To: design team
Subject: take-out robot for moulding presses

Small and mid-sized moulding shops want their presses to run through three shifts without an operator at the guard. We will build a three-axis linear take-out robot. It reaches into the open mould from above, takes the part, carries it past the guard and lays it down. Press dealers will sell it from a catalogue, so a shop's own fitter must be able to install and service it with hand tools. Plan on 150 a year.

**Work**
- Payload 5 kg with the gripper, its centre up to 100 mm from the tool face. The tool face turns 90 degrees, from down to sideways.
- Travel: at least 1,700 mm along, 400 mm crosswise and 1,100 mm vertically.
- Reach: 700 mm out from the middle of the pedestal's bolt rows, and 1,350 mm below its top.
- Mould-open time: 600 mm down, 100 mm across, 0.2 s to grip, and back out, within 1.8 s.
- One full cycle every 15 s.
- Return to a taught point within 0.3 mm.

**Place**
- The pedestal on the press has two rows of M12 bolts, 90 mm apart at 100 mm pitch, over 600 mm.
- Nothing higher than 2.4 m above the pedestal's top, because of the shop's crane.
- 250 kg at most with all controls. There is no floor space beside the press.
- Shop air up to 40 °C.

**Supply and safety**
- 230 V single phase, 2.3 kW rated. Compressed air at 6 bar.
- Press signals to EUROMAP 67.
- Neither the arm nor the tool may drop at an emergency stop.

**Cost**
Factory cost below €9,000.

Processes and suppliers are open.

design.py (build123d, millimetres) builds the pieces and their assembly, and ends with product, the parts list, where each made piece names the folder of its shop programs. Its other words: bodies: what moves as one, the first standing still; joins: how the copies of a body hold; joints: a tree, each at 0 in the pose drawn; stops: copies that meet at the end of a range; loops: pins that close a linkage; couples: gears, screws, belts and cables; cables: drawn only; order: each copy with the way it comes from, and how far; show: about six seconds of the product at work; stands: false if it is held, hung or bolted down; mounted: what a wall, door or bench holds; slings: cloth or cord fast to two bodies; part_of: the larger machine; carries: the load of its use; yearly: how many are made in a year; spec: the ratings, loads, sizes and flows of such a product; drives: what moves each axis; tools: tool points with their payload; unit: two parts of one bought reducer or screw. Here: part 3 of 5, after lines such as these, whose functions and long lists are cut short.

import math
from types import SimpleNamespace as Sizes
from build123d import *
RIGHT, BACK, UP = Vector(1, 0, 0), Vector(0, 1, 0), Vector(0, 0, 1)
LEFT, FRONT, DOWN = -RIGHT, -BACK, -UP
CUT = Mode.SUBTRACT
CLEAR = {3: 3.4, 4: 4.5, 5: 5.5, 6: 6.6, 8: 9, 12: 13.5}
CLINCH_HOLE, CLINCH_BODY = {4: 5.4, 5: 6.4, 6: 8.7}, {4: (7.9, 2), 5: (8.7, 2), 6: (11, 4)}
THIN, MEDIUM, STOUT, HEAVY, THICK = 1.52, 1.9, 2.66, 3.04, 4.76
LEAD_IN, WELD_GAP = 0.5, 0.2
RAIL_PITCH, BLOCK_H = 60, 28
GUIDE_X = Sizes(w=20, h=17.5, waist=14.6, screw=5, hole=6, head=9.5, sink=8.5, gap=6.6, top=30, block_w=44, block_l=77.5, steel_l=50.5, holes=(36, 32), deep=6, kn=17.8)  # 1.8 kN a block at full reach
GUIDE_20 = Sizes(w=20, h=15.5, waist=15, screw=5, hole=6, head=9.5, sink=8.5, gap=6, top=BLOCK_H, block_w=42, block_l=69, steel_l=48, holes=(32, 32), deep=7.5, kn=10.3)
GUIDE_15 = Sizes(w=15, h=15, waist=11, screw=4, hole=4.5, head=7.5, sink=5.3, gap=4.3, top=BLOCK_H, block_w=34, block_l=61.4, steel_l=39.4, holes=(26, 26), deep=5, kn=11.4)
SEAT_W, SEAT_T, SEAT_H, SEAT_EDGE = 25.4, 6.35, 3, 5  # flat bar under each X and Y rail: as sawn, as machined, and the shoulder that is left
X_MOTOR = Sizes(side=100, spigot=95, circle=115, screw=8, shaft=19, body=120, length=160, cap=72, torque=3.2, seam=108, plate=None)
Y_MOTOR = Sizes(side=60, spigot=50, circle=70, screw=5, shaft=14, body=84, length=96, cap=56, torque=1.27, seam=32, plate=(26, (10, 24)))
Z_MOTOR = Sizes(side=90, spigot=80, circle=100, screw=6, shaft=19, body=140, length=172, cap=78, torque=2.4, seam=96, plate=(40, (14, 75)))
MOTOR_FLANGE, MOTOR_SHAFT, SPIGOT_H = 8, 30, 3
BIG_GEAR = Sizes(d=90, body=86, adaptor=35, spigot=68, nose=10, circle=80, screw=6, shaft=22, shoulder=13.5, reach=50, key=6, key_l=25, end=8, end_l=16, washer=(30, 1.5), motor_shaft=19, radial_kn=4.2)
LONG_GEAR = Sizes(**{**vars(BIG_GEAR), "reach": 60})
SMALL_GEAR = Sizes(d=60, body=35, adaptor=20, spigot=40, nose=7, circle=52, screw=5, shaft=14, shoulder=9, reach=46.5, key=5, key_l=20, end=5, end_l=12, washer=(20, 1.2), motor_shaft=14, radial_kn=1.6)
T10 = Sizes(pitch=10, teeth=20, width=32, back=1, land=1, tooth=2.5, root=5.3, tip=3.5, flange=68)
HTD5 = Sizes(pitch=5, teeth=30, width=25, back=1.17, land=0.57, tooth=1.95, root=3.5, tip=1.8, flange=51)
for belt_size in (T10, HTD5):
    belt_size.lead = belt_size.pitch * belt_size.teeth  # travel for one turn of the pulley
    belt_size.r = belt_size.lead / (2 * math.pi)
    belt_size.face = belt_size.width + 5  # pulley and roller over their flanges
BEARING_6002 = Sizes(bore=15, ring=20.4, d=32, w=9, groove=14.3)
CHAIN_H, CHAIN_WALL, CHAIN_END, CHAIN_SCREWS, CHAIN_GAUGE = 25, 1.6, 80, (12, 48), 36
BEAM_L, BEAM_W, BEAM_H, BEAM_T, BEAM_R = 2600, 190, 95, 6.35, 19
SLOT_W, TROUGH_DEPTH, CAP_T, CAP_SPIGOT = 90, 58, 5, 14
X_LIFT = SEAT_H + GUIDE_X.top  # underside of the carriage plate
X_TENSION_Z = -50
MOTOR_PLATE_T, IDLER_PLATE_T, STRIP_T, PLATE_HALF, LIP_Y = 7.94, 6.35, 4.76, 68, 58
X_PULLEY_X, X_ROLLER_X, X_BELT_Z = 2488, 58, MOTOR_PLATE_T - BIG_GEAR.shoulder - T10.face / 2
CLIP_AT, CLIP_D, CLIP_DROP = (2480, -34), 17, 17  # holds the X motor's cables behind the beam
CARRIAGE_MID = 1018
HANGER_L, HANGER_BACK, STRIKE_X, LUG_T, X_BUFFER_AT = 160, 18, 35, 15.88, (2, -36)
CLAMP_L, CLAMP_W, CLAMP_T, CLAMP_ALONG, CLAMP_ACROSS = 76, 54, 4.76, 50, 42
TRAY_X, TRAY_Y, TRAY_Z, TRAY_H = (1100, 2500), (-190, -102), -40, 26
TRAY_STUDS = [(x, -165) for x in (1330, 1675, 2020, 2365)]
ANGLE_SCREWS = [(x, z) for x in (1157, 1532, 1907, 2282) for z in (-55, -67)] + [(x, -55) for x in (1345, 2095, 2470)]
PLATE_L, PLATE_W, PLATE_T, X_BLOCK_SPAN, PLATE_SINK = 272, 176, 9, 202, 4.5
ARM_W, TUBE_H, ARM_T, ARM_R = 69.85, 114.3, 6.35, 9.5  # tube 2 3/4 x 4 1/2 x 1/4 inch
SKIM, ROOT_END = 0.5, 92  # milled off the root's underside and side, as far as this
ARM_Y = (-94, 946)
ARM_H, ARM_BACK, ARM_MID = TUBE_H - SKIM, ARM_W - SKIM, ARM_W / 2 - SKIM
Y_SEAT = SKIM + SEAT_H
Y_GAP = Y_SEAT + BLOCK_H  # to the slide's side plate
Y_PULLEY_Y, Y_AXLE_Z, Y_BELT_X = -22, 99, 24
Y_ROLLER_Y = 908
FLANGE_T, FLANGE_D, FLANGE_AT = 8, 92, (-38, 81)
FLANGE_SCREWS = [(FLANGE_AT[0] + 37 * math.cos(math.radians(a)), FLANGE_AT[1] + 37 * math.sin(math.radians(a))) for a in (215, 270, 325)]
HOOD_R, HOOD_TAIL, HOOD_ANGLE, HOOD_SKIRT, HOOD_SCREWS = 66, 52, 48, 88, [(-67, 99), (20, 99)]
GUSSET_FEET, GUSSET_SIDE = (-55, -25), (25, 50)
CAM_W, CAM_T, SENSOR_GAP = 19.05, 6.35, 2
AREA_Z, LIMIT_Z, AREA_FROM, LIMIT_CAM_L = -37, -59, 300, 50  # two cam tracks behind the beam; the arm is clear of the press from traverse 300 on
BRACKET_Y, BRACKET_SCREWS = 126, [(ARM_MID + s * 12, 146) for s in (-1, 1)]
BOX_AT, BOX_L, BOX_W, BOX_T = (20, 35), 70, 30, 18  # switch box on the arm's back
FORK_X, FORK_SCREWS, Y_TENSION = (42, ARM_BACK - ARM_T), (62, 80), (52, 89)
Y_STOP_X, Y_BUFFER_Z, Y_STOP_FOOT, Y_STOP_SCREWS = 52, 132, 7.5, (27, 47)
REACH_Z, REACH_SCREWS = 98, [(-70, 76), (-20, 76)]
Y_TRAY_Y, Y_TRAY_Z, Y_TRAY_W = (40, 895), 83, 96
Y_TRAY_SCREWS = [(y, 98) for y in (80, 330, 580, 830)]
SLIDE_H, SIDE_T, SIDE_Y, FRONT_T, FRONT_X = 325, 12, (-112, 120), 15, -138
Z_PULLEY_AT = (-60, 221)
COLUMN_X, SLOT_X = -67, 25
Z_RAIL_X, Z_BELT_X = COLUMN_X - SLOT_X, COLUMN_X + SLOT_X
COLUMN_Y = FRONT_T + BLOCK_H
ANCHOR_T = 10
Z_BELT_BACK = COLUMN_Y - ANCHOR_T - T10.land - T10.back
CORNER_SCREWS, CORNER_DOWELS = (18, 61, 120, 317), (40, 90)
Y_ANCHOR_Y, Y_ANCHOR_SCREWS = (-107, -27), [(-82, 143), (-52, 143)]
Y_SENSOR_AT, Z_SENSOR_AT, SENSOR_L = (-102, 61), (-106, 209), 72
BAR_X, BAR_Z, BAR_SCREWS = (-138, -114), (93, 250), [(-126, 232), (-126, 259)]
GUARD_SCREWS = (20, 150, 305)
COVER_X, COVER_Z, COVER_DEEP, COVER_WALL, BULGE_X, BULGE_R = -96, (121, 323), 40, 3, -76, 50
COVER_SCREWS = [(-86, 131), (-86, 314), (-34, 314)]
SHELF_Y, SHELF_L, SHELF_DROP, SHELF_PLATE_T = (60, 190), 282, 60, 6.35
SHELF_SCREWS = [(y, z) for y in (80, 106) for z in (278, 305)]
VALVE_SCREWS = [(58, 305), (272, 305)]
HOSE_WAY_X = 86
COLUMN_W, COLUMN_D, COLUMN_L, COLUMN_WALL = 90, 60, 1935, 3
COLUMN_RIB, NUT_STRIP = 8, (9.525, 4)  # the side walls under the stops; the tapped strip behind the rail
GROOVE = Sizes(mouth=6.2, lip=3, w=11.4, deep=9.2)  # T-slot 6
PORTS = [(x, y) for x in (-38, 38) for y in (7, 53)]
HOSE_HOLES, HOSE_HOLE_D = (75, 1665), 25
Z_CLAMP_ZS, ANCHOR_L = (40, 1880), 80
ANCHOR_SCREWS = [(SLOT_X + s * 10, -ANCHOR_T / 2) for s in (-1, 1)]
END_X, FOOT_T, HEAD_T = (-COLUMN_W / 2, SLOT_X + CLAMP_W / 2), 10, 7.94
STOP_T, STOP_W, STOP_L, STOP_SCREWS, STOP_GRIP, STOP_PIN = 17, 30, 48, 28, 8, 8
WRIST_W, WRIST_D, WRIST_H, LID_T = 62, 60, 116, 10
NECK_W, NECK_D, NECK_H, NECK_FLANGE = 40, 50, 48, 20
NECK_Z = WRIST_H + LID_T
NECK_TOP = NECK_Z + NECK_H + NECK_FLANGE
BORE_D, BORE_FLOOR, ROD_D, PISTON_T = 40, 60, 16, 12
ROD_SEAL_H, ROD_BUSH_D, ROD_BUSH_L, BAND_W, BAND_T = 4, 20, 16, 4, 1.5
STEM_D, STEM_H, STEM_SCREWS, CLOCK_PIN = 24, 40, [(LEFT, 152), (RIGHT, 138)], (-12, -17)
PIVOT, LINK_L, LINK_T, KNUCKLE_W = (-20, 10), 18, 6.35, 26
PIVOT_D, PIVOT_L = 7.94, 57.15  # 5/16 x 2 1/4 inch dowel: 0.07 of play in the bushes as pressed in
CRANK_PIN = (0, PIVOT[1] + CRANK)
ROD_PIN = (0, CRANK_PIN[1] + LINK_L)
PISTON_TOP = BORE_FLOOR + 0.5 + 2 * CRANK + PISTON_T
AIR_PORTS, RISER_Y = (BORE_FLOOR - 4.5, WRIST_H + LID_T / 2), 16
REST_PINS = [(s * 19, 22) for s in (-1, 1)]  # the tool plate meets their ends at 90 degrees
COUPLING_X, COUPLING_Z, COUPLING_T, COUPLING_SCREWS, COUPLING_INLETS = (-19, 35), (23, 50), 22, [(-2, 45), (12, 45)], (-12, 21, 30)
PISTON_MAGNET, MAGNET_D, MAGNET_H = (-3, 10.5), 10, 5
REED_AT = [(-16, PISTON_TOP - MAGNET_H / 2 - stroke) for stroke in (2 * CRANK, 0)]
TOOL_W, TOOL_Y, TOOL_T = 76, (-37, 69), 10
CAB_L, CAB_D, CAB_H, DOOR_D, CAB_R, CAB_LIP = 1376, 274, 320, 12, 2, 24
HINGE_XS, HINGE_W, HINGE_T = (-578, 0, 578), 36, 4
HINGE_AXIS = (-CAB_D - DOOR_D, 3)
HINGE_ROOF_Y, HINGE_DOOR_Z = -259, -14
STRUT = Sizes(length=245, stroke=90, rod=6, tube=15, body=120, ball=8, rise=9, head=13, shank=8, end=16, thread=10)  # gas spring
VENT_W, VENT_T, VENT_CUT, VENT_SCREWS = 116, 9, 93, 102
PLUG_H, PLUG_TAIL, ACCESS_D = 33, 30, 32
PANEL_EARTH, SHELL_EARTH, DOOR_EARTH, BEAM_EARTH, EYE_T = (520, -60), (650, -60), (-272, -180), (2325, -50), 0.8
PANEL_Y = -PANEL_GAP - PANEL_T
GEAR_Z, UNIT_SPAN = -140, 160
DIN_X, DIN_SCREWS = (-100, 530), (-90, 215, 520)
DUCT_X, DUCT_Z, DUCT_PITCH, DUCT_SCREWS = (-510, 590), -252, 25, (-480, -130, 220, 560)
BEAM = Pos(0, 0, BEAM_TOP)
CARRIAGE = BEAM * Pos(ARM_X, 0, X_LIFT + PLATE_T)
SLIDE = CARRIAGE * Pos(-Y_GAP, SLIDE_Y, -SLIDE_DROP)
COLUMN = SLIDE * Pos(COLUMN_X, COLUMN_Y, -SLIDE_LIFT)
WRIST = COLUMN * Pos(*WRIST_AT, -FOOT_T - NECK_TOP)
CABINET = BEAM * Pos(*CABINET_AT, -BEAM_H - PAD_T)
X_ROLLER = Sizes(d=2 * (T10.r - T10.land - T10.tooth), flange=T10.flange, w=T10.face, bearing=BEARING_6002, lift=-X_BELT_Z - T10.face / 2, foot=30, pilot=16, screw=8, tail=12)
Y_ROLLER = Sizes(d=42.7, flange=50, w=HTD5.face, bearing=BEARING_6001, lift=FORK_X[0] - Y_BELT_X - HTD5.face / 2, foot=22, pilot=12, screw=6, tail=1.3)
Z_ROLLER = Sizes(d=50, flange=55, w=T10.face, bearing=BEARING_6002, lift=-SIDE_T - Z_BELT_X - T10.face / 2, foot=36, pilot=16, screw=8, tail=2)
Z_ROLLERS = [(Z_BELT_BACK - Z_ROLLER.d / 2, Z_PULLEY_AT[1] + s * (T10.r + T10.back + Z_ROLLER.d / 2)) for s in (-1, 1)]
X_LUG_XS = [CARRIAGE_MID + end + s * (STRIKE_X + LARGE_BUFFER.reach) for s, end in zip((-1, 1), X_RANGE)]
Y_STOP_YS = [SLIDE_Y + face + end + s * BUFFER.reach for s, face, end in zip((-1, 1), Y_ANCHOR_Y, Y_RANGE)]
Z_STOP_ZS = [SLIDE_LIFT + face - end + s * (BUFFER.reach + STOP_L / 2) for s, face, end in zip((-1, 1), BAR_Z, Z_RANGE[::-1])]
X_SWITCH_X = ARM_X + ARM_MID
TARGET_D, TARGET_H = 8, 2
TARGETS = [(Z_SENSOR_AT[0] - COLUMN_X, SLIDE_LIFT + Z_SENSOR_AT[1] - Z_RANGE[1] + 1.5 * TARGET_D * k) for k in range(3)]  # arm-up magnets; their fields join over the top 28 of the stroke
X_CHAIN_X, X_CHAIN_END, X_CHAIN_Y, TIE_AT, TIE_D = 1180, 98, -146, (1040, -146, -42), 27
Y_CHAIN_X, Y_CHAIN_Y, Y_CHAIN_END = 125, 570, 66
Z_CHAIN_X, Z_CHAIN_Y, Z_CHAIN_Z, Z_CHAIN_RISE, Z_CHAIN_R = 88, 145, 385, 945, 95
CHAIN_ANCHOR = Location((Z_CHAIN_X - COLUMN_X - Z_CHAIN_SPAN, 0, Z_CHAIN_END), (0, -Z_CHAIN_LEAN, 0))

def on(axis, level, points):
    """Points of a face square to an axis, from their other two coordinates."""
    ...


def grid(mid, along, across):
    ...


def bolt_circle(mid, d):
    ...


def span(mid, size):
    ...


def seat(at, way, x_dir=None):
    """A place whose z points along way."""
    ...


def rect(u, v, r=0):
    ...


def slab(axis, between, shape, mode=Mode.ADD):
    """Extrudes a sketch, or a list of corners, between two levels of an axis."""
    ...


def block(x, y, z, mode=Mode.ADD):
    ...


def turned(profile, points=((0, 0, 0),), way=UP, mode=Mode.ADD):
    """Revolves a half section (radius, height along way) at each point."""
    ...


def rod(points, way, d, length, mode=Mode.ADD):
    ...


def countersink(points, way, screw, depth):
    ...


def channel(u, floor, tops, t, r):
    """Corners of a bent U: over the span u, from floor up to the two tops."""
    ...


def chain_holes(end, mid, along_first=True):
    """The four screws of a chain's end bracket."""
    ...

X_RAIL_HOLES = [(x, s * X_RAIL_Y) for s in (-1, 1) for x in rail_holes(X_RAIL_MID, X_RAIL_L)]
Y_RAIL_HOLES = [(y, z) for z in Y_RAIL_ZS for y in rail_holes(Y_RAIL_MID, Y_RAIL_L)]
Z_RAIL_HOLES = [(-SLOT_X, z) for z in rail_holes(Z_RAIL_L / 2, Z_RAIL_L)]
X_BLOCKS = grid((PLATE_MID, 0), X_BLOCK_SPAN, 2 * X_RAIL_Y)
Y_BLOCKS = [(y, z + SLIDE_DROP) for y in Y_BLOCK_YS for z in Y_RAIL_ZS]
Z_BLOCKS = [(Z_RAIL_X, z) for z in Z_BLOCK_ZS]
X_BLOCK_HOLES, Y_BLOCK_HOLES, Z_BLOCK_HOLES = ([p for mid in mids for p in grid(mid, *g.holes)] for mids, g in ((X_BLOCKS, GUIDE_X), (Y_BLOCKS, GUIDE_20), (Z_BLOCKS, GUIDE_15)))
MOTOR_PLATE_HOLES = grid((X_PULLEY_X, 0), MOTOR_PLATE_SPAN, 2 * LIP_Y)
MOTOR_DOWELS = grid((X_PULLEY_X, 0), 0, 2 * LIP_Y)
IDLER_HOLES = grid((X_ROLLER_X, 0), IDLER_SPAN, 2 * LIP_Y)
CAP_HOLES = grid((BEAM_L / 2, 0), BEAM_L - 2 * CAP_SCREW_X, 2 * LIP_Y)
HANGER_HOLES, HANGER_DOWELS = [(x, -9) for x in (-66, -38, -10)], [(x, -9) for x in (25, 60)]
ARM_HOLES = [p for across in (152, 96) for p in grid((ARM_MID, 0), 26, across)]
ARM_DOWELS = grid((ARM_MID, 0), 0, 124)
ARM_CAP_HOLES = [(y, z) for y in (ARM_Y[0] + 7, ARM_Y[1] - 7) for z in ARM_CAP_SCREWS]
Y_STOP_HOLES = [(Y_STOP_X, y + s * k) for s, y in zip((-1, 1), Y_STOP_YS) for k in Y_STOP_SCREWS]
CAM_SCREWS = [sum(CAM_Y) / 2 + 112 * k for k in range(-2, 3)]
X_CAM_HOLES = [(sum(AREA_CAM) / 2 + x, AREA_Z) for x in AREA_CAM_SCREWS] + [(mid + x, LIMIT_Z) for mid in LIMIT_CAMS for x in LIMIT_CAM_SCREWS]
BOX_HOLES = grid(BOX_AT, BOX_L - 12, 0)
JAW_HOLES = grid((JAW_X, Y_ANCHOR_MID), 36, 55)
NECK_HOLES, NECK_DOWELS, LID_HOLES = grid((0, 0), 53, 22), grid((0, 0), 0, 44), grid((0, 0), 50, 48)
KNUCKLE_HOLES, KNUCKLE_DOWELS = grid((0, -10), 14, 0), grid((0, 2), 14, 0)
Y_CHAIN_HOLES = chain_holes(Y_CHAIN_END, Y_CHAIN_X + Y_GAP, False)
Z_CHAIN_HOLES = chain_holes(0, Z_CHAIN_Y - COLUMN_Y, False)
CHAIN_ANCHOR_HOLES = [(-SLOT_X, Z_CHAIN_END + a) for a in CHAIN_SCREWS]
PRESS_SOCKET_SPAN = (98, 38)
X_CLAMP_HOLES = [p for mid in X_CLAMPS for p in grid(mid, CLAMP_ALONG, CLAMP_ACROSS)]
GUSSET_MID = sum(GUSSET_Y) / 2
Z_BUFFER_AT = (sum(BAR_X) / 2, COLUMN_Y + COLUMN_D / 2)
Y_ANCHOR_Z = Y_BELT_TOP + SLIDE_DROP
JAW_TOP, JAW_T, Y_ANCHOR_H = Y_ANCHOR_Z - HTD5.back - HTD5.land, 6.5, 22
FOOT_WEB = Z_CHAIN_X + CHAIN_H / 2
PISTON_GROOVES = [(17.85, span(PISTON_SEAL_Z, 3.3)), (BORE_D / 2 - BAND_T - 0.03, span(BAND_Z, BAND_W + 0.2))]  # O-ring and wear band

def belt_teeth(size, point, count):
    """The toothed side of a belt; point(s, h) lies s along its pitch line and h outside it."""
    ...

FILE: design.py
def make_z_belt():
    first, last = (Z_CLAMP_ZS[0] - 20) // T10.pitch, (Z_CLAMP_ZS[1] + 20) // T10.pitch
    line, low, high = -ANCHOR_T - T10.land, first * T10.pitch - 5, last * T10.pitch + 5
    corners = belt_teeth(T10, lambda s, h: (line - h, s), range(first, last + 1)) + [(-ANCHOR_T, high), (line - T10.back, high), (line - T10.back, low), (-ANCHOR_T, low)]
    with BuildPart() as belt:
        slab("x", span(SLOT_X, T10.width), Face(Wire.make_polygon(corners)))
    return belt.part


def make_z_belt_bight():
    """The length of the Z belt that the rollers lead round the pulley."""
    y, z = Z_PULLEY_AT
    reach, wheel = Z_ROLLERS[0][0] - y, Z_ROLLER.d / 2 + T10.back

    def point(s, h):
        side, s = math.copysign(1, s), abs(s)
        turn = min(s / T10.r, math.pi / 2)
        run = min(max(s - T10.lead / 4, 0), reach)
        wrap = max(s - T10.lead / 4 - reach, 0) / wheel
        return y - (T10.r + h) * math.cos(turn) + run + (wheel - h) * math.sin(wrap), z + side * ((T10.r + h) * math.sin(turn) + (wheel - h) * (1 - math.cos(wrap)))

    tangent = T10.lead / 4
    end = tangent + reach + wheel * math.pi / 2 + 0.2
    with BuildPart() as bight:
        with BuildSketch() as section:
            with BuildLine():
                Polyline(belt_teeth(T10, point, range(-13, 14)))
                ThreePointArc(*[point(s, T10.back) for s in (-tangent, 0, tangent)])
                for side in (-1, 1):
                    Line(point(side * tangent, T10.back), point(side * (tangent + reach), T10.back))
                    ThreePointArc(*[point(side * s, T10.back) for s in (tangent + reach, end - 10, end)])
                    ThreePointArc(*[point(side * s, -T10.land) for s in (13 * T10.pitch + T10.root / 2, end - 10, end)])
                    Line(point(side * end, -T10.land), point(side * end, T10.back))
            make_face()
        slab("x", span(Z_BELT_X, T10.width), section.sketch)
        block(span(Z_BELT_X, 50), (Z_BELT_BACK, 60), span(z, 200), CUT)
    return bight.part


def make_ring(inside, outside, height):
    with BuildPart() as ring:
        turned(rect((inside / 2, outside / 2), (0, height)))
    return ring.part


def make_wear_band():
    floor = PISTON_GROOVES[1][0]
    with BuildPart() as band:
        turned(rect((floor, floor + BAND_T), (0, BAND_W)))
        block((0, BORE_D), span(0, 1.5), (0, BAND_W), CUT)
    return band.part


def make_o_ring(inside, cord):
    with BuildPart() as ring:
        Torus((inside + cord) / 2, cord / 2)
    return ring.part


def make_circlip(b):
    with BuildPart() as clip:
        with BuildSketch():
            with Locations((0, 0.4)):
                Circle(b.groove / 2 + 1.6)
            with Locations(grid((0, -b.groove / 2 - 0.5), 6.6, 0)):
                Circle(1.8)
                Circle(0.8, mode=CUT)
            Circle(b.groove / 2, mode=CUT)
            Rectangle(3.3, b.groove, align=(Align.CENTER, Align.MAX), mode=CUT)
        extrude(amount=1)
    return clip.part


def make_buffer(b):
    """A shock absorber's threaded body with its stop collar, which seats on z = 0."""
    nose, (d, high) = b.reach - b.stroke - b.cap[1], b.collar
    with BuildPart() as body:
        rod([(0, 0, 0)], UP, d, high)
        block(span(0, d), span(0, d - 2), (0, high), Mode.INTERSECT)
        rod([(0, 0, b.reach - b.length)], UP, b.thread, b.length - b.reach + nose)
        rod([(0, 0, nose)], DOWN, b.rod, b.stroke + 10, CUT)
    return body.part


def make_buffer_rod(b):
    with BuildPart() as plunger:
        rod([(0, 0, b.reach)], DOWN, *b.cap)
        rod([(0, 0, b.reach)], DOWN, b.rod, b.cap[1] + b.stroke + 10)
    return plunger.part


def chain_head(c):
    """The place of a cable chain's moving end."""
    return Location((*c.end, 0), (0, 0, c.lean))


def chain_path(c):
    """The centre line of a cable chain, from its fixed end."""
    (u, v), knee = c.bend, (chain_head(c) * Pos(c.knee, 0)).position
    leaves = Vector(u, v + c.r) + (BACK * c.r).rotate(Axis.Z, c.lean)
    with BuildLine() as path:
        Polyline((0, 0), (CHAIN_END, 0), c.bend)
        ThreePointArc(c.bend, (u + c.r, v + c.r), leaves)
        Polyline(leaves, knee, c.end)
    return path.wire()


def make_cable_chain(c):
    path, ends = chain_path(c), (Location(), chain_head(c))
    count = round(path.length / c.pitch)
    pivots = [path @ (k / count) for k in range(count + 1)]
    links = [Location((a + b) / 2, (0, 0, math.degrees(math.atan2((b - a).Y, (b - a).X)))) for a, b in zip(pivots, pivots[1:])]
    plates = []
    for row in (links[0::2], links[1::2]):  # outer and inner side plates
        with BuildSketch() as flat:
            with Locations(row):
                SlotCenterToCenter(c.pitch, CHAIN_H - 0.4 - 2 * len(plates))
            with Locations(pivots):
                Circle(4 - 2 * len(plates), mode=CUT)
        plates.append(flat.sketch)
    with BuildSketch() as bars:
        with Locations(links[2:-2]), Locations(grid((0, 0), 0, CHAIN_H - CHAIN_WALL - 0.8)):
            Rectangle(c.pitch * 0.5, CHAIN_WALL)
        with Locations(*ends), Locations((sum(CHAIN_SCREWS) / 2, (CHAIN_WALL - CHAIN_H) / 2)):
            Rectangle(sum(CHAIN_SCREWS), CHAIN_WALL)  # end brackets
    with BuildPart() as chain:
        for k, flat in enumerate(plates):
            for s in (-1, 1):
                slab("z", (s * (c.w / 2 - k * CHAIN_WALL), s * (c.w / 2 - (k + 1) * CHAIN_WALL)), flat)
        slab("z", span(0, c.w - 0.4), bars.sketch)
        with Locations(*ends):
            rod(on("y", CHAIN_H / 2, chain_holes(0, 0)), FRONT, CLEAR[5], CHAIN_H, CUT)
    return chain.part


# ======== Bought: sensors and pneumatics
def make_proximity_switch():
    with BuildPart() as switch:
        turned([(0, 0), (4, 0), (4, SENSOR_L - 8), (3, SENSOR_L - 8), (3, SENSOR_L), (0, SENSOR_L)])
    return switch.part


def make_reed_switch():
    with BuildPart() as switch:
        slab("z", (0, 5), rect((-5, 12), span(0, 9), 1))
        rod([(0, 0, 0)], UP, CLEAR[3], 5, CUT)
    return switch.part


def make_throttle_elbow():
    with BuildPart() as elbow:
        turned([(1, -4), (2.5, -4), (2.5, 0), (4.5, 0), (4.5, 15), (2, 15), (2, 19), (3.5, 19), (3.5, 22), (0, 22), (0, 11), (1, 11)])
        rod([(3, 0, 9)], RIGHT, 10, 16)
        rod([(0, 0, 9)], RIGHT, 2, 19, CUT)
        rod([(9, 0, 9)], RIGHT, 6, 10, CUT)
    return elbow.part


VALVE_Y, VALVE_Z, VALVE_XS, EXHAUST_X = (SHELF_Y[0] + STOUT, 104), (272, 316), (100, 122, 144, 166), 78


def make_valve_terminal():
    """Manifold with the wrist's 5/3 valve, the gripper's valve, the blow-off valve, the vacuum ejector and a fieldbus node."""
    with BuildPart() as terminal:
        block((50, 280), (VALVE_Y[0], VALVE_Y[0] + 14), VALVE_Z)
        for x in VALVE_XS:
            slab("y", VALVE_Y, rect(span(x, 19), VALVE_Z, 2))
        slab("y", VALVE_Y, rect((185, 262), VALVE_Z, 4))
        rod(on("y", VALVE_Y[0], VALVE_SCREWS), BACK, 4, 9, CUT)
    return terminal.part


def make_exhaust_valve():  # on the manifold, ahead of the wrist's valve
    with BuildPart() as valve:
        slab("y", (VALVE_Y[0] + 14, VALVE_Y[1]), rect(span(EXHAUST_X, 19), VALVE_Z, 2))
    return valve.part


def make_tool_coupling():  # the gripper plugs in here: vacuum, pressure and signals
    face = WRIST_D / 2 + COUPLING_T
    outlets = [(sum(COUPLING_X) / 2 + 18 * k, face, COUPLING_Z[0] + 8) for k in (-1, 0, 1)]
    with BuildPart() as coupling:
        slab("y", (WRIST_D / 2, face), rect(COUPLING_X, COUPLING_Z, 2))
        turned(rect((3, 6), (0, 8)), outlets, BACK)
        rod(on("y", face, COUPLING_SCREWS), FRONT, CLEAR[4], COUPLING_T, CUT)
    return coupling.part


BOX_PORTS = [(ARM_BACK + BOX_T, y, z) for y, z in grid(BOX_AT, 24, 14)]


def make_switch_box():
    with BuildPart() as box:
        slab("x", (ARM_BACK, ARM_BACK + BOX_T), rect(span(BOX_AT[0], BOX_L), span(BOX_AT[1], BOX_W), 3))
        rod(BOX_PORTS, RIGHT, 10, 14)
        rod([(ARM_BACK + BOX_T / 2, BOX_AT[0], BOX_AT[1] + BOX_W / 2)], UP, 14, 14)
        rod(on("x", ARM_BACK, BOX_HOLES), RIGHT, CLEAR[4], BOX_T, CUT)
    return box.part


def make_filter_regulator():
    with BuildPart() as unit:
        slab("y", (0, 44), rect(span(0, 42), span(0, 36), 3))
        turned([(0, -95), (8, -95), (17, -80, 6), (17, 0), (14, 0), (14, 55, 2), (0, 55)], [(0, 24, 0)])
        rod([(0, 44, 0)], BACK, 34, 14)  # gauge
        rod([(-21, 24, 0)], RIGHT, 8, 42, CUT)
        rod(on("y", 0, grid((0, 0), 28, 0)), BACK, 4, 9, CUT)
    return unit.part


# ======== Bought: cabinet fittings. Wall-mounted ones stand on z = 0
def make_hinge_leaf(moving):
    y, z = HINGE_AXIS
    middle = span(0, 14 if moving else 14.2)
    with BuildPart() as leaf:
        if moving:
            slab("y", (y - HINGE_T, y), rect(span(0, HINGE_W), (-22, -1.5), 2))
            block(middle, (y - HINGE_T, y - 1), (-3, z + 6.5))  # the heel stops the door at 90 degrees
            rod([(middle[0], y, z)], RIGHT, 8, 14)
            rod([(middle[0], y, z)], RIGHT, 4.1, 14, CUT)
            countersink(on("y", y - HINGE_T, grid((0, HINGE_DOOR_Z), 20, 0)), BACK, 4, HINGE_T)
        else:
            slab("z", (0, HINGE_T), rect(span(0, HINGE_W), (y, y + 36), 2))
            rod([(-HINGE_W / 2, y, z)], RIGHT, 8, HINGE_W)
            block(middle, span(y, 8.6), span(z, 10), CUT)
            rod([(-HINGE_W / 2, y, z)], RIGHT, 4, HINGE_W)
            countersink(on("z", HINGE_T, grid((0, HINGE_ROOF_Y), 20, 0)), DOWN, 4, HINGE_T)
    return leaf.part


def make_ball_stud():
    with BuildPart() as ball:
        hexagon(8, (0, 3))
        rod([(0, 0, 0)], UP, 4.3, STRUT.rise)
        rod([(0, 0, 0)], DOWN, 6, STRUT.thread)
        with Locations((0, 0, STRUT.rise)):
            Sphere(STRUT.ball / 2)
    return ball.part


def ball_socket(x, way):
    """An end of a gas spring, with its shank along way."""
    turned([(0, 0), (STRUT.head / 2, 0), (STRUT.head / 2, STRUT.ball, 1.2), (0, STRUT.ball)], [(x, 0, STRUT.rise - 0.3 * STRUT.ball)])
    rod([(x + way.X * STRUT.end, 0, STRUT.rise)], -way, STRUT.shank, STRUT.end - 0.4 * STRUT.head)
    with Locations((x, 0, STRUT.rise)):
        Sphere(STRUT.ball / 2 + 0.1, mode=CUT)


def make_strut_tube():
    with BuildPart() as tube:
        ball_socket(0, RIGHT)
        turned([(0, 0), (STRUT.tube / 2, 0, 3), (STRUT.tube / 2, STRUT.body, 1.5), (STRUT.rod / 2 + 0.1, STRUT.body), (STRUT.rod / 2 + 0.1, 6), (0, 6)], [(STRUT.end, 0, STRUT.rise)], RIGHT)
    return tube.part


def make_strut_rod():
    with BuildPart() as plunger:
        ball_socket(STRUT.length, LEFT)
        rod([(STRUT.length - STRUT.end, 0, STRUT.rise)], LEFT, STRUT.rod, STRUT.length - STRUT.stroke - 2 * STRUT.end - 8)
    return plunger.part


def make_ring_terminal():
    with BuildPart() as eye:
        rod([(0, 0, 0)], UP, 9.5, EYE_T)
        block((0, 8), span(0, 3.4), (0, EYE_T))
        rod([(6.5, 0, 2.1)], RIGHT, 4, 5)
        rod([(0, 0, 0)], UP, 5.3, EYE_T, CUT)
    return eye.part


def make_vent():
    with BuildPart() as vent:
        with BuildSketch():
            RectangleRounded(VENT_W, VENT_W, 5)
        extrude(amount=VENT_T)
        chamfer(vent.edges().group_by(Axis.Z)[-1], 2)
        slab("z", (0, 3), rect(span(0, 86), span(0, 86), 8), CUT)
        with BuildSketch():
            for k in range(-4, 5):  # bowed louvres
                with BuildLine(mode=Mode.PRIVATE):
                    bow = ThreePointArc((-42, 10 * k - 3), (0, 10 * k + 3), (42, 10 * k - 3))
                SlotArc(bow, 5)
        extrude(amount=VENT_T, dir=UP, mode=CUT)
        countersink(on("z", VENT_T, grid((0, 0), VENT_SCREWS, VENT_SCREWS)), DOWN, 4, VENT_T)
    return vent.part


def make_fan():
    with BuildPart() as fan:
        with BuildSketch():
            RectangleRounded(92, 92, 9)
            Circle(44, mode=CUT)
        extrude(amount=-27)
        for turn in (45, 135):
            with Locations(Location((0, 0, -25.5), (0, 0, turn))):
                Box(90, 4, 3)
        rod([(0, 0, -3)], DOWN, 37, 24)
        with Locations((0, 0, -13)), PolarLocations(29, 7):
            Box(26, 20, 1.5, rotation=(40, 0, 0))
    return fan.part


def make_panel_part(head, thread, behind, hollow=0):
    """A round part for one hole in a wall: the half section of its head, its thread and the length behind the wall."""
    with BuildPart() as part:
        turned([(hollow / 2, -behind), (thread / 2, -behind), (thread / 2, 0), *head, (hollow / 2, head[-1][1])])
    return part.part


def make_gland():
    return make_panel_part([(10.5, 0), (10.5, 5), (8, 5), (8, 8), (10, 8), (10, 23, 4)], 16, 8, 9.2)


def make_grommet(wall):
    r = HOSE_HOLE_D / 2
    with BuildPart() as grommet:
        turned([(10, 2, 0.8), (r + 2.5, 2, 1.5), (r + 2.5, 0), (r, 0), (r, -wall), (r + 2.5, -wall), (r + 2.5, -wall - 2, 1.5), (10, -wall - 2, 0.8)])
    return grommet.part


def make_floor_plug():
    r = ACCESS_D / 2
    with BuildPart() as plug:
        turned([(0, 2), (r + 2.5, 2, 1.5), (r + 2.5, 0), (r, 0), (r, -THIN), (r + 1.5, -THIN), (r, -THIN - 2), (r - 2.5, -THIN - 2), (r - 2.5, 0), (0, 0)])
    return plug.part


def make_cable_clip():
    eye = (CLIP_DROP, -6, CLIP_D / 2 + 1.2)
    with BuildPart() as clip:
        block((-6, CLIP_DROP), span(0, 12), (0, 2.4))
        rod([eye], BACK, CLIP_D + 2.4, 12)
        rod([eye], BACK, CLIP_D, 12, CUT)
        rod([(0, 0, 0)], UP, CLEAR[5], 2.4, CUT)
    return clip.part


def make_cable_plug():
    """An angled plug whose ring screws on a socket; the cable leaves along x."""
    with BuildPart() as plug:
        turned([(11.5, 10), (13, 10), (13, 22), (10, 22), (10, PLUG_H + 10, 6), (0, PLUG_H + 10), (0, 20), (11.5, 20)])
        rod([(0, 0, PLUG_H)], RIGHT, 16, PLUG_TAIL)
    return plug.part


def make_cable_tie():
    with BuildPart() as tie:
        rod([(-2.4, 0, 0)], RIGHT, TIE_D + 2.5, 4.8)
        block(span(0, 7), span(0, 7), (TIE_D / 2 - 0.5, TIE_D / 2 + 5.5))
        rod([(-4, 0, 0)], RIGHT, TIE_D, 8, CUT)
    return tie.part


def make_stop_button():
    return make_panel_part([(15, 0), (15, 10), (10, 10), (10, 20), (20, 20), (20, 32, 7)], 22, 45)


def make_main_switch():
    return make_panel_part([(24, 0), (24, 8), (14, 8), (12, 30, 3)], 22, 55)


def make_round_socket():
    return make_panel_part([(14, 0), (14, 3), (11.5, 3), (11.5, 20)], 22, 16)


def make_press_socket():
    with BuildPart() as socket:
        slab("z", (0, 8), rect(span(0, 110), span(0, 52), 5))
        slab("z", (-14, 30), rect(span(0, 80), span(0, 40), 4))
        slab("z", (16, 30), rect(span(0, 74), span(0, 34), 2), CUT)
        rod(on("z", 0, grid((0, 0), *PRESS_SOCKET_SPAN)), UP, 4, 8, CUT)
    return socket.part

def make_panel_unit(width, depth, fins=False):
    """A case on a foot with two screw holes; a servo drive has a heat sink, a display and plugs."""
    with BuildPart() as unit:
        slab("z", (0, 3), rect(span(0, width), span(0, UNIT_SPAN + 14), 3))
        slab("z", (3, depth), rect(span(0, width), span(0, UNIT_SPAN - 16), 2))
        if fins:
            with Locations([(width / 2, 0, z) for z in range(16, depth - 40, 9)]):
                Box(30, UNIT_SPAN, 6, mode=CUT)
            for y, size, high in ((56, 14, 1), (15, 44, 10), (-42, 44, 10)):
                block(span(0, 26), span(y, size), (depth, depth + high))
        rod(on("z", 0, grid((0, 0), 0, UNIT_SPAN)), UP, CLEAR[4], 3, CUT)
    return unit.part


def make_din_rail():  # EN 60715, 35 x 7.5
    half = [(13.5, 0), (13.5, 6.5), (17.5, 6.5), (17.5, 7.5), (12.5, 7.5), (12.5, 1)]
    with BuildPart() as rail:
        slab("x", DIN_X, half + [(-y, z) for y, z in half[::-1]])
        rod([(x, 0, 0) for x in DIN_SCREWS], UP, CLEAR[4], 1, CUT)
    return rail.part


def make_din_unit(width, height, depth):
    """Switchgear with terminal shoulders and two catches for the rail."""
    half = [(height / 2, 7.5), (height / 2, depth - 18), (22, depth - 18), (22, depth)]
    with BuildPart() as unit:
        slab("x", span(0, width), half + [(-y, z) for y, z in half[::-1]])
        for s in (-1, 1):
            block(span(0, width), (s * 16.5, s * 21), (7.5, 20), CUT)
            slab("x", span(0, width), [(s * y, z) for y, z in ((17.5, 20), (17.5, 6.5), (16.9, 6.5), (17.7, 4), (19, 4), (19, 20))])
        count = int(width // 12)
        rod([(12 * (k - (count - 1) / 2), s * (height / 2 - 8), depth - 18) for k in range(count) for s in (-1, 1)], DOWN, 5, 4, CUT)
    return unit.part


def make_wire_duct():
    with BuildPart() as duct:
        slab("x", DUCT_X, channel(span(0, 40), 0, (60, 60), 1.5, 0.5))
        with Locations([(x, 0, 40) for x in range(DUCT_X[0] + DUCT_PITCH, DUCT_X[1], DUCT_PITCH)]):
            Box(12, 44, 50, mode=CUT)
        rod([(x, 0, 0) for x in DUCT_SCREWS], UP, CLEAR[4], 2, CUT)
    return duct.part


# ======== Bought: fasteners
def hexagon(flats, between, mode=Mode.ADD):
    with BuildSketch() as flat:
        RegularPolygon(flats / 2, 6, major_radius=False)
    slab("z", between, flat.sketch, mode)


def make_screw(kind, d, length):
    cap, key = {3: (5.5, 2.5), 4: (7, 3), 5: (8.5, 4), 6: (10, 5), 8: (13, 6), 12: (18, 10)}[d]
    button = {4: 7.6, 5: 9.5, 6: 10.5, 8: 14}.get(d, cap)
    head = {"Cap screw": [(d / 2, 0), (cap / 2, 0), (cap / 2, 0.9 * d), (cap / 2 - 0.1 * d, d)],
            "Button screw": [(d / 2, 0), (button / 2, 0), (button / 2, 0.15 * d), (0.45 * d, 0.55 * d)],
            "Countersunk screw": [(d / 2, -0.62 * d), (1.12 * d, 0)],
            "Hexagon bolt": [(d / 2, 0)]}[kind]
    top = head[-1][1]
    with BuildPart() as screw:
        turned([(0, -length), (d / 2 - 0.5, -length), (d / 2, 0.5 - length), *head, (0, top)])
        if kind == "Hexagon bolt":
            hexagon(cap, (0, 0.66 * d))
        else:
            hexagon(key if kind == "Cap screw" else 0.62 * d, (top - 0.4 * d, top), CUT)
    return screw.part


def make_nut(d, flats, height):
    with BuildPart() as nut:
        hexagon(flats, (0, height))
        rod([(0, 0, 0)], UP, d, height, CUT)
    return nut.part


def make_lock_nut(d, flats, height, collar):
    with BuildPart() as nut:
        hexagon(flats, (0, height))
        turned([(0, height), (0.47 * flats, height), (0.4 * flats, collar), (0, collar)])
        rod([(0, 0, 0)], UP, d, collar, CUT)
    return nut.part


def make_pin(d, length, lead=LEAD_IN):
    with BuildPart() as pin:
        rod([(0, 0, 0)], UP, d, length)
        chamfer(pin.edges().filter_by(GeomType.CIRCLE), lead)
    return pin.part


def make_clinch_nut(d):
    shank, (body, high) = CLINCH_HOLE[d] / 2, CLINCH_BODY[d]
    with BuildPart() as nut:
        turned([(d / 2, -0.9), (shank, -0.9), (shank, 0), (body / 2, 0), (body / 2, high), (d / 2, high)])
    return nut.part


def make_slot_nut(thread):
    half = [(2.95, 0.9), (2.95, 0), (5.3, 0), (5.3, -3.2), (3.5, -5)]
    with BuildPart() as nut:
        slab("x", span(0, 17), half + [(-y, z) for y, z in half[::-1]])
        Cylinder(thread / 2, 12, mode=CUT)
    return nut.part


def make_stud(d, length):
    with BuildPart() as threaded:
        rod([(0, 0, 0)], DOWN, d, length)
        chamfer(threaded.edges().filter_by(GeomType.CIRCLE), 0.6)
    return threaded.part


def make_flange_nut(d, flats, flange):  # DIN 6923
    with BuildPart() as nut:
        turned([(0, 0), (flange / 2, 0), (flange / 2, 1.8), (flats / 2 - 0.5, 3.5), (0, 3.5)])
        hexagon(flats, (0, d))
        rod([(0, 0, 0)], UP, d, d, CUT)
    return nut.part


# ======== Places of the standard parts, in sets that are fitted together
PLACES, SETS, CARRIED = {}, {}, {}
ORIGINS = {"beam": BEAM, "cabinet": CABINET, "door": CABINET, "carriage": CARRIAGE, "slide": SLIDE, "column": COLUMN}


def fit(label, piece, body, points, way=UP, origin=None, x_dir=None):
    """Copies of a piece with their z along way, at points of a link."""
    for point in points:
        place = (origin or ORIGINS[body]) * seat(point, way, x_dir)
        PLACES.setdefault(piece, []).append(place)
        name = f"{piece}-{len(PLACES[piece])}"
        SETS.setdefault(label, []).append((name, place))
        CARRIED.setdefault(body, []).append(name)


def copies(piece, shape):
    return [place * shape for place in PLACES[piece]]


X_DRIVE = BEAM * seat((X_PULLEY_X, 0, MOTOR_PLATE_T), UP)
Y_DRIVE = CARRIAGE * seat((-FLANGE_T, Y_PULLEY_Y, Y_AXLE_Z), LEFT, UP)
Z_DRIVE = SLIDE * seat((0, *Z_PULLEY_AT), RIGHT, DOWN)
X_PULLEY = BEAM * seat((X_PULLEY_X, 0, X_BELT_Z), UP)
Y_PULLEY = CARRIAGE * seat((Y_BELT_X, Y_PULLEY_Y, Y_AXLE_Z), LEFT, DOWN)
Z_PULLEY = SLIDE * seat((Z_BELT_X, *Z_PULLEY_AT), RIGHT, BACK)
X_SHAFT, Y_SHAFT, Z_SHAFT = (Location(drive.position, pulley.orientation) for drive, pulley in ((X_DRIVE, X_PULLEY), (Y_DRIVE, Y_PULLEY), (Z_DRIVE, Z_PULLEY)))
X_SERVO, Y_SERVO, Z_SERVO = (drive * Pos(0, 0, g.body + g.adaptor) for drive, g in ((X_DRIVE, BIG_GEAR), (Y_DRIVE, SMALL_GEAR), (Z_DRIVE, LONG_GEAR)))
ROLLERS = {"X roller": (X_ROLLER, "beam", BEAM * seat((X_ROLLER_X, 0, 0), DOWN)),
           "Y roller": (Y_ROLLER, "carriage", CARRIAGE * seat((FORK_X[0], Y_ROLLER_Y, Y_AXLE_Z), LEFT)),
           "lower Z roller": (Z_ROLLER, "slide", SLIDE * seat((-SIDE_T, *Z_ROLLERS[0]), LEFT)),
           "upper Z roller": (Z_ROLLER, "slide", SLIDE * seat((-SIDE_T, *Z_ROLLERS[1]), LEFT))}
HANGER = BEAM * Pos(CARRIAGE_MID, 0, 0)
X_CLAMP_Y, Z_CLAMP_Y = -T10.r - T10.back, -ANCHOR_T - T10.land - T10.back
LINK = WRIST * seat((-LINK_T / 2, *CRANK_PIN), RIGHT, Vector(0, *ROD_PIN) - Vector(0, *CRANK_PIN))


def on_panel(x, z=GEAR_Z, lift=0):
    return CABINET * seat((x, PANEL_Y - lift, z), FRONT)


def on_wall(side, at):
    return CABINET * seat((side * CAB_L / 2, *at), RIGHT * side, BACK * side)


# Each pulley is keyed, and an end screw draws it against the shaft's shoulder or a spacer on it
Y_SPACER, Z_SPACER = FLANGE_T + Y_BELT_X - HTD5.face / 2 - SMALL_GEAR.shoulder, -Z_BELT_X - T10.face / 2 - LONG_GEAR.shoulder
for axis, body, g, m, shaft, servo in (("X", "beam", BIG_GEAR, X_MOTOR, X_SHAFT, X_SERVO), ("Y", "carriage", SMALL_GEAR, Y_MOTOR, Y_SHAFT, Y_SERVO), ("Z", "slide", LONG_GEAR, Z_MOTOR, Z_SHAFT, Z_SERVO)):
    fit(f"{axis} motor", f"Cap screw M{m.screw}x20", body, on("z", MOTOR_FLANGE, bolt_circle((0, 0), m.circle)), UP, servo)
    fit(f"{axis} key", f"Key {g.key}x{g.key_l}", f"{axis} pulley", [(0, 0, -g.reach)], UP, shaft)
    fit(f"{axis} end washer", f"Large washer M{g.end}", f"{axis} pulley", [(0, 0, -g.reach - 0.5)], DOWN, shaft)
    fit(f"{axis} end screw", f"Button screw M{g.end}x{g.end_l}", f"{axis} pulley", [(0, 0, -g.reach - 0.5 - g.washer[1])], DOWN, shaft)
for label, (size, body, place) in ROLLERS.items():
    number = "6002" if size.bearing is BEARING_6002 else "6001"
    rings = [(0, 0, size.lift), (0, 0, size.lift + size.w - size.bearing.w)]
    fit(label, label[-8:], label, [(0, 0, size.lift)], UP, place)
    fit(f"{label} pin", f"{label[-8:]} pin", body, [(0, 0, 0)], UP, place)
    fit(f"{label} outer rings", f"Bearing {number} outer ring", label, rings, UP, place)
    fit(f"{label} inner rings", f"Bearing {number} inner ring", body, rings, UP, place)
    fit(f"{label} spacer", f"Bearing spacer {size.bearing.bore}", body, [(0, 0, size.lift + size.bearing.w)], UP, place)
    fit(f"{label} circlip", f"Circlip {size.bearing.bore}", body, [(0, 0, size.lift + size.w)], UP, place)

# On the beam
fit("X rails", "X rail screw", "beam", on("z", SEAT_H + GUIDE_X.h - GUIDE_X.sink, X_RAIL_HOLES))
fit("motor plate", "Button screw M6x16", "beam", on("z", MOTOR_PLATE_T, MOTOR_PLATE_HOLES))
fit("motor dowels", "Dowel 6x14", "beam", on("z", MOTOR_PLATE_T, MOTOR_DOWELS), DOWN)
fit("X gearbox", "Button screw M6x20", "beam", on("z", 0, bolt_circle((X_PULLEY_X, 0), BIG_GEAR.circle)), DOWN)
fit("idler plate", "Hexagon bolt M6x20", "beam", on("z", IDLER_PLATE_T + STRIP_T, IDLER_HOLES))
fit("X roller screw", "Button screw M8x16", "beam", [(X_ROLLER_X, 0, IDLER_PLATE_T)])
fit("X tension", "Cap screw M6x70", "beam", [(1 - CAP_T, 0, X_TENSION_Z)], LEFT)
fit("end caps", "Button screw M5x14", "beam", on("z", 0, CAP_HOLES))
fit("X cams", "Countersunk screw M4x12", "beam", on("y", BEAM_W / 2 + CAM_T, X_CAM_HOLES), BACK)
fit("cable clip", "Cable clip", "beam", on("y", BEAM_W / 2, [CLIP_AT]), BACK, x_dir=DOWN)
fit("clip screw", "Button screw M5x8", "beam", on("y", BEAM_W / 2 + 2.4, [CLIP_AT]), BACK)
fit("X clamps", "Button screw M5x16", "carriage", on("y", X_CLAMP_Y - CLAMP_T, X_CLAMP_HOLES), FRONT, HANGER)
for x, way in zip(X_LUG_XS, (RIGHT, LEFT)):
    for label, piece in (("X buffers", "Large buffer"), ("X buffer rods", "Large buffer rod")):
        fit(label, piece, "beam", [(x, *X_BUFFER_AT)], way)
fit("tray angle", "Cap screw M5x10", "beam", on("y", -BEAM_W / 2 - STOUT, ANGLE_SCREWS), FRONT)
fit("tray studs", "Clinch stud M5x12", "beam", on("z", TRAY_Z + THIN, TRAY_STUDS), DOWN)
fit("tray nuts", "Lock nut M5", "beam", on("z", TRAY_Z - STOUT, TRAY_STUDS), DOWN)
fit("X chain foot", "Button screw M5x14", "beam", on("z", TRAY_Z + THIN + CHAIN_WALL, chain_holes(X_CHAIN_X, X_CHAIN_Y)))
fit("X chain foot nuts", "Lock nut M5", "beam", on("z", TRAY_Z - STOUT, chain_holes(X_CHAIN_X, X_CHAIN_Y)), DOWN)

# On the carriage
for label, piece in (("blocks", "Guide block"), ("wipers", "Block wipers")):
    fit(f"X {label}", f"{piece} X", "carriage", on("z", -PLATE_T - GUIDE_X.top, X_BLOCKS))
    fit(f"Y {label}", f"{piece} Y", "slide", on("x", BLOCK_H, Y_BLOCKS), LEFT)
    fit(f"Z {label}", f"{piece} Z", "slide", on("y", COLUMN_Y, Z_BLOCKS), FRONT, x_dir=UP)
fit("X block screws", "Cap screw M5x10", "carriage", on("z", -PLATE_SINK, X_BLOCK_HOLES))
fit("hanger", "Cap screw M6x20", "carriage", on("z", X_LIFT + PLATE_T, HANGER_HOLES), UP, HANGER)
fit("hanger dowels", "Dowel 6x14", "carriage", on("z", X_LIFT - 8, HANGER_DOWELS), UP, HANGER)
fit("arm dowels", "Dowel 6x14", "carriage", on("z", -8, ARM_DOWELS))
fit("arm", "Cap screw M6x16", "carriage", on("z", -PLATE_T, ARM_HOLES), DOWN)
fit("gusset feet", "Cap screw M6x20", "carriage", [(x, GUSSET_MID, -PLATE_T) for x in GUSSET_FEET], DOWN)
fit("gusset side", "Cap screw M6x16", "carriage", [(ARM_T - SKIM, GUSSET_MID, z) for z in GUSSET_SIDE], RIGHT)
fit("Y rails", "Y rail screw", "carriage", on("x", GUIDE_20.sink - GUIDE_20.h - Y_SEAT, Y_RAIL_HOLES), LEFT)
fit("cam strip", "Countersunk screw M4x12", "carriage", [(-SKIM - CAM_T, y, ARM_H / 2) for y in CAM_SCREWS], LEFT)
fit("switch bracket", "Button screw M5x8", "carriage", on("z", -SKIM - HEAVY, BRACKET_SCREWS), DOWN)
for piece, z in (("Area switch", AREA_Z), ("Overtravel switch", LIMIT_Z)):
    fit("X switches", piece, "carriage", [(X_SWITCH_X, BEAM_W / 2 + CAM_T + SENSOR_GAP, z)], BACK, BEAM)
    for y, way in ((BRACKET_Y, FRONT), (BRACKET_Y + HEAVY, BACK)):
        fit("X switch nuts", "Thin nut M8x1", "carriage", [(X_SWITCH_X, y, z)], way, BEAM)
fit("switch box", "Cap screw M4x25", "carriage", on("x", ARM_BACK + BOX_T, BOX_HOLES), RIGHT)
fit("Y gearbox", "Countersunk screw M5x16", "carriage", on("x", 0, bolt_circle((Y_PULLEY_Y, Y_AXLE_Z), SMALL_GEAR.circle)), RIGHT)
fit("drive flange", "Button screw M6x16", "carriage", on("x", -FLANGE_T, FLANGE_SCREWS), LEFT)
fit("hood", "Button screw M5x8", "carriage", on("x", -FLANGE_T - THIN, HOOD_SCREWS), LEFT)
fit("Y roller screw", "Cap screw M6x16", "carriage", [(FORK_X[0] + 10, Y_ROLLER_Y, Y_AXLE_Z)], RIGHT)
fit("tension block", "Cap screw M6x16", "carriage", [(ARM_BACK, Y_ROLLER_Y, z) for z in FORK_SCREWS], RIGHT)
fit("Y tension", "Cap screw M5x40", "carriage", on("y", ARM_Y[1] + 8, [Y_TENSION]), BACK)
fit("arm caps", "Button screw M5x14", "carriage", on("x", ARM_BACK, ARM_CAP_HOLES), RIGHT)
fit("Y stop screws", "Countersunk screw M6x16", "carriage", on("z", ARM_H + Y_STOP_FOOT, Y_STOP_HOLES))
for label, piece in (("buffers", "Buffer"), ("buffer rods", "Buffer rod")):
    for y, z, s in zip(Y_STOP_YS, BAR_Z, (-1, 1)):
        fit(f"Y {label}", piece, "carriage", [(Y_STOP_X, y, Y_BUFFER_Z)], FRONT * s)
        fit(f"Z {label}", piece, "slide", [(*Z_BUFFER_AT, z)], UP * s)
fit("X chain arm", "Cap screw M6x12", "carriage", on("x", ARM_BACK + THICK, REACH_SCREWS), RIGHT)
fit("X chain head", "Button screw M5x20", "carriage", on("z", REACH_Z + THICK + CHAIN_WALL, chain_holes(X_CHAIN_END, X_CHAIN_Y)))
fit("X chain head nuts", "Lock nut M5", "carriage", on("z", REACH_Z, chain_holes(X_CHAIN_END, X_CHAIN_Y)), DOWN)
fit("Y tray", "Button screw M5x8", "carriage", on("x", ARM_BACK + MEDIUM, Y_TRAY_SCREWS), RIGHT)
fit("Y chain foot", "Button screw M5x12", "carriage", on("z", Y_TRAY_Z + MEDIUM + CHAIN_WALL, chain_holes(Y_CHAIN_Y, Y_CHAIN_X, False)))
fit("Y chain foot nuts", "Lock nut M5", "carriage", on("z", Y_TRAY_Z, chain_holes(Y_CHAIN_Y, Y_CHAIN_X, False)), DOWN)

# On the slide
Y_SENSOR_TIP = Y_GAP - SKIM - CAM_T - SENSOR_GAP
fit("Y block screws", "Cap screw M5x12", "slide", on("x", 6 - SIDE_T, Y_BLOCK_HOLES), LEFT)
fit("Z block screws", "Cap screw M4x14", "slide", on("y", 5, Z_BLOCK_HOLES), FRONT)
fit("corner", "Cap screw M6x25", "slide", [(0, FRONT_T / 2, z) for z in CORNER_SCREWS], RIGHT)
fit("corner dowels", "Dowel 6x14", "slide", [(-SIDE_T - 8, FRONT_T / 2, z) for z in CORNER_DOWELS], RIGHT)
fit("Z gearbox", "Cap screw M6x20", "slide", on("x", -SIDE_T, bolt_circle(Z_PULLEY_AT, BIG_GEAR.circle)), LEFT)
fit("Z roller screws", "Cap screw M8x20", "slide", on("x", 0, Z_ROLLERS), RIGHT)
fit("Y anchor", "Cap screw M6x20", "slide", on("x", 6 - SIDE_T, Y_ANCHOR_SCREWS), LEFT)
fit("Y jaw", "Cap screw M4x30", "slide", on("z", Y_ANCHOR_Z + Y_ANCHOR_H, JAW_HOLES))
fit("stop bar", "Cap screw M8x30", "slide", on("y", 0, BAR_SCREWS), FRONT)
fit("guard", "Button screw M4x8", "slide", [(FRONT_X - STOUT, FRONT_T / 2, z) for z in GUARD_SCREWS], LEFT)
fit("Z cover", "Cap screw M4x45", "slide", on("y", 3 - COVER_DEEP, COVER_SCREWS), FRONT)
fit("Y switch", "Home switch", "slide", [(Y_SENSOR_TIP, *Y_SENSOR_AT)], LEFT)
fit("Z switch", "Arm-up switch", "slide", on("y", COLUMN_Y - 3, [Z_SENSOR_AT]), FRONT)
for x, y, s in ((-SIDE_T, 0, -1), (0, FRONT_T, 1)):
    fit("Y switch nuts", "Thin nut M8x1", "slide", [(x, *Y_SENSOR_AT)], RIGHT * s)
    fit("Z switch nuts", "Thin nut M8x1", "slide", on("y", y, [Z_SENSOR_AT]), BACK * s, x_dir=UP)
fit("shelf", "Cap screw M5x16", "slide", on("x", SHELF_PLATE_T, SHELF_SCREWS), RIGHT)
fit("valves", "Button screw M4x8", "slide", on("y", SHELF_Y[0], VALVE_SCREWS), FRONT)
fit("shelf nuts", "Clinch nut M5", "slide", on("z", SLIDE_H - STOUT, Y_CHAIN_HOLES), DOWN)
fit("shelf grommet", "Hose grommet", "slide", [(HOSE_WAY_X, Z_CHAIN_Y, SLIDE_H)])
fit("Y chain head", "Button screw M5x8", "slide", on("z", SLIDE_H + CHAIN_WALL, Y_CHAIN_HOLES))
fit("Z chain foot", "Button screw M5x12", "slide", on("x", FOOT_WEB + MEDIUM, chain_holes(Z_CHAIN_Z, Z_CHAIN_Y, False)), RIGHT)
fit("Z chain foot nuts", "Lock nut M5", "slide", on("x", FOOT_WEB - CHAIN_WALL, chain_holes(Z_CHAIN_Z, Z_CHAIN_Y, False)), LEFT)

# On the vertical arm
fit("Z rail", "Cap screw M4x16", "column", on("y", GUIDE_15.sink - GUIDE_15.h, Z_RAIL_HOLES), FRONT)
for label, z in zip(("lower stop", "upper stop"), Z_STOP_ZS):
    fit(label, "Cap screw M5x16", "column", on("x", -COLUMN_W / 2 - STOP_GRIP, grid((COLUMN_D / 2, z), 0, STOP_SCREWS)), LEFT)
    fit(f"{label} dowel", "Dowel 8x16", "column", [(COLUMN_RIB - COLUMN_W / 2, COLUMN_D / 2, z)], LEFT)
for label, length, grip, way, points in (("upper anchor", 16, ANCHOR_T, FRONT, on("y", 0, grid((-SLOT_X, Z_CLAMP_ZS[1]), 0, CLAMP_ALONG))),
                                         ("chain anchor", 10, STOUT, BACK, on("y", COLUMN_D, CHAIN_ANCHOR_HOLES))):
    fit(label, f"Cap screw M5x{length}", "column", [Vector(p) + way * grip for p in points], way)
    fit("slot nuts", "Slot nut M5", "column", [Vector(p) - way * GROOVE.lip for p in points], way, x_dir=UP)
fit("Z clamps", "Cap screw M5x16", "column", on("y", Z_CLAMP_Y - CLAMP_T, [p for z in Z_CLAMP_ZS for p in grid((SLOT_X, z), CLAMP_ACROSS, CLAMP_ALONG)]), FRONT)
fit("foot plate", "Countersunk screw M6x25", "column", on("z", -FOOT_T, PORTS), DOWN)
fit("lower anchor", "Countersunk screw M5x20", "column", on("z", -FOOT_T, ANCHOR_SCREWS), DOWN)
fit("head", "Cap screw M6x20", "column", on("z", COLUMN_L + HEAD_T, PORTS))
fit("Z tension", "Cap screw M5x30", "column", on("z", COLUMN_L + HEAD_T, ANCHOR_SCREWS))
fit("arm-up magnet", "Magnet", "column", on("y", TARGET_H, TARGETS), FRONT)
fit("profile grommets", "Hose grommet", "column", [(0, COLUMN_D, z) for z in HOSE_HOLES], BACK)
fit("Z chain head", "Button screw M5x12", "column", on("x", CHAIN_H / 2 - CHAIN_WALL, Z_CHAIN_HOLES), LEFT, COLUMN * CHAIN_ANCHOR)
fit("Z chain head nuts", "Lock nut M5", "column", on("x", CHAIN_H / 2 + STOUT, Z_CHAIN_HOLES), RIGHT, COLUMN * CHAIN_ANCHOR)

# In the wrist
fit("neck", "Cap screw M6x20", "column", on("z", NECK_Z + NECK_H + 9, NECK_HOLES), DOWN, WRIST)
fit("neck dowels", "Dowel 6x14", "column", on("z", NECK_TOP - 7, NECK_DOWELS), UP, WRIST)
fit("neck dowels", "Dowel 6x14", "column", on("z", NECK_Z + 9, [CLOCK_PIN]), DOWN, WRIST)
for way, z in STEM_SCREWS:
    fit("stem", "Button screw M6x20", "column", [(way.X * NECK_W / 2, 0, z)], way, WRIST)
fit("rest pins", "Dowel 6x14", "column", on("y", 14 - WRIST_D / 2, REST_PINS), FRONT, WRIST)
fit("coupling", "Cap screw M4x30", "column", on("y", WRIST_D / 2 + COUPLING_T, COUPLING_SCREWS), BACK, WRIST)
fit("cylinder head", "Cap screw M5x16", "column", on("z", NECK_Z - 5.5, LID_HOLES), UP, WRIST)
fit("pin plugs", "Cap screw M8x10", "column", on("x", WRIST_W / 2, [CRANK_PIN, ROD_PIN]), RIGHT, WRIST)
fit("throttles", "Throttle elbow", "column", [(0, WRIST_D / 2, AIR_PORTS[0])], BACK, WRIST, (1, 0, 2))
fit("throttles", "Throttle elbow", "column", [(0, WRIST_D / 2, AIR_PORTS[1])], BACK, WRIST, UP)
fit("reed switches", "Reed switch", "column", on("y", WRIST_D / 2, REED_AT), BACK, WRIST)
fit("reed screws", "Cap screw M3x10", "column", on("y", WRIST_D / 2 + 5, REED_AT), BACK, WRIST)
for s in (-1, 1):
    fit("bushes", "Pivot bush", "column", [(s * (KNUCKLE_W / 2 + 0.1), *PIVOT)], RIGHT * s, WRIST)  # their ends guide the knuckle
fit("pivot pin", "Pivot pin", "tool", [(-PIVOT_L / 2, *PIVOT)], RIGHT, WRIST)
fit("knuckle dowels", "Dowel 6x14", "tool", on("z", 7, KNUCKLE_DOWELS), DOWN, WRIST)
fit("crank pin", "Dowel 6x24", "tool", [(-12, *CRANK_PIN)], RIGHT, WRIST)
fit("rod pin", "Dowel 6x14", "piston", [(-7, *ROD_PIN)], RIGHT, WRIST)
fit("piston magnet", "Piston magnet", "piston", [(*PISTON_MAGNET, PISTON_TOP - MAGNET_H)], UP, WRIST)
fit("tool plate", "Countersunk screw M6x20", "tool", on("z", -TOOL_T, KNUCKLE_HOLES), DOWN, WRIST)
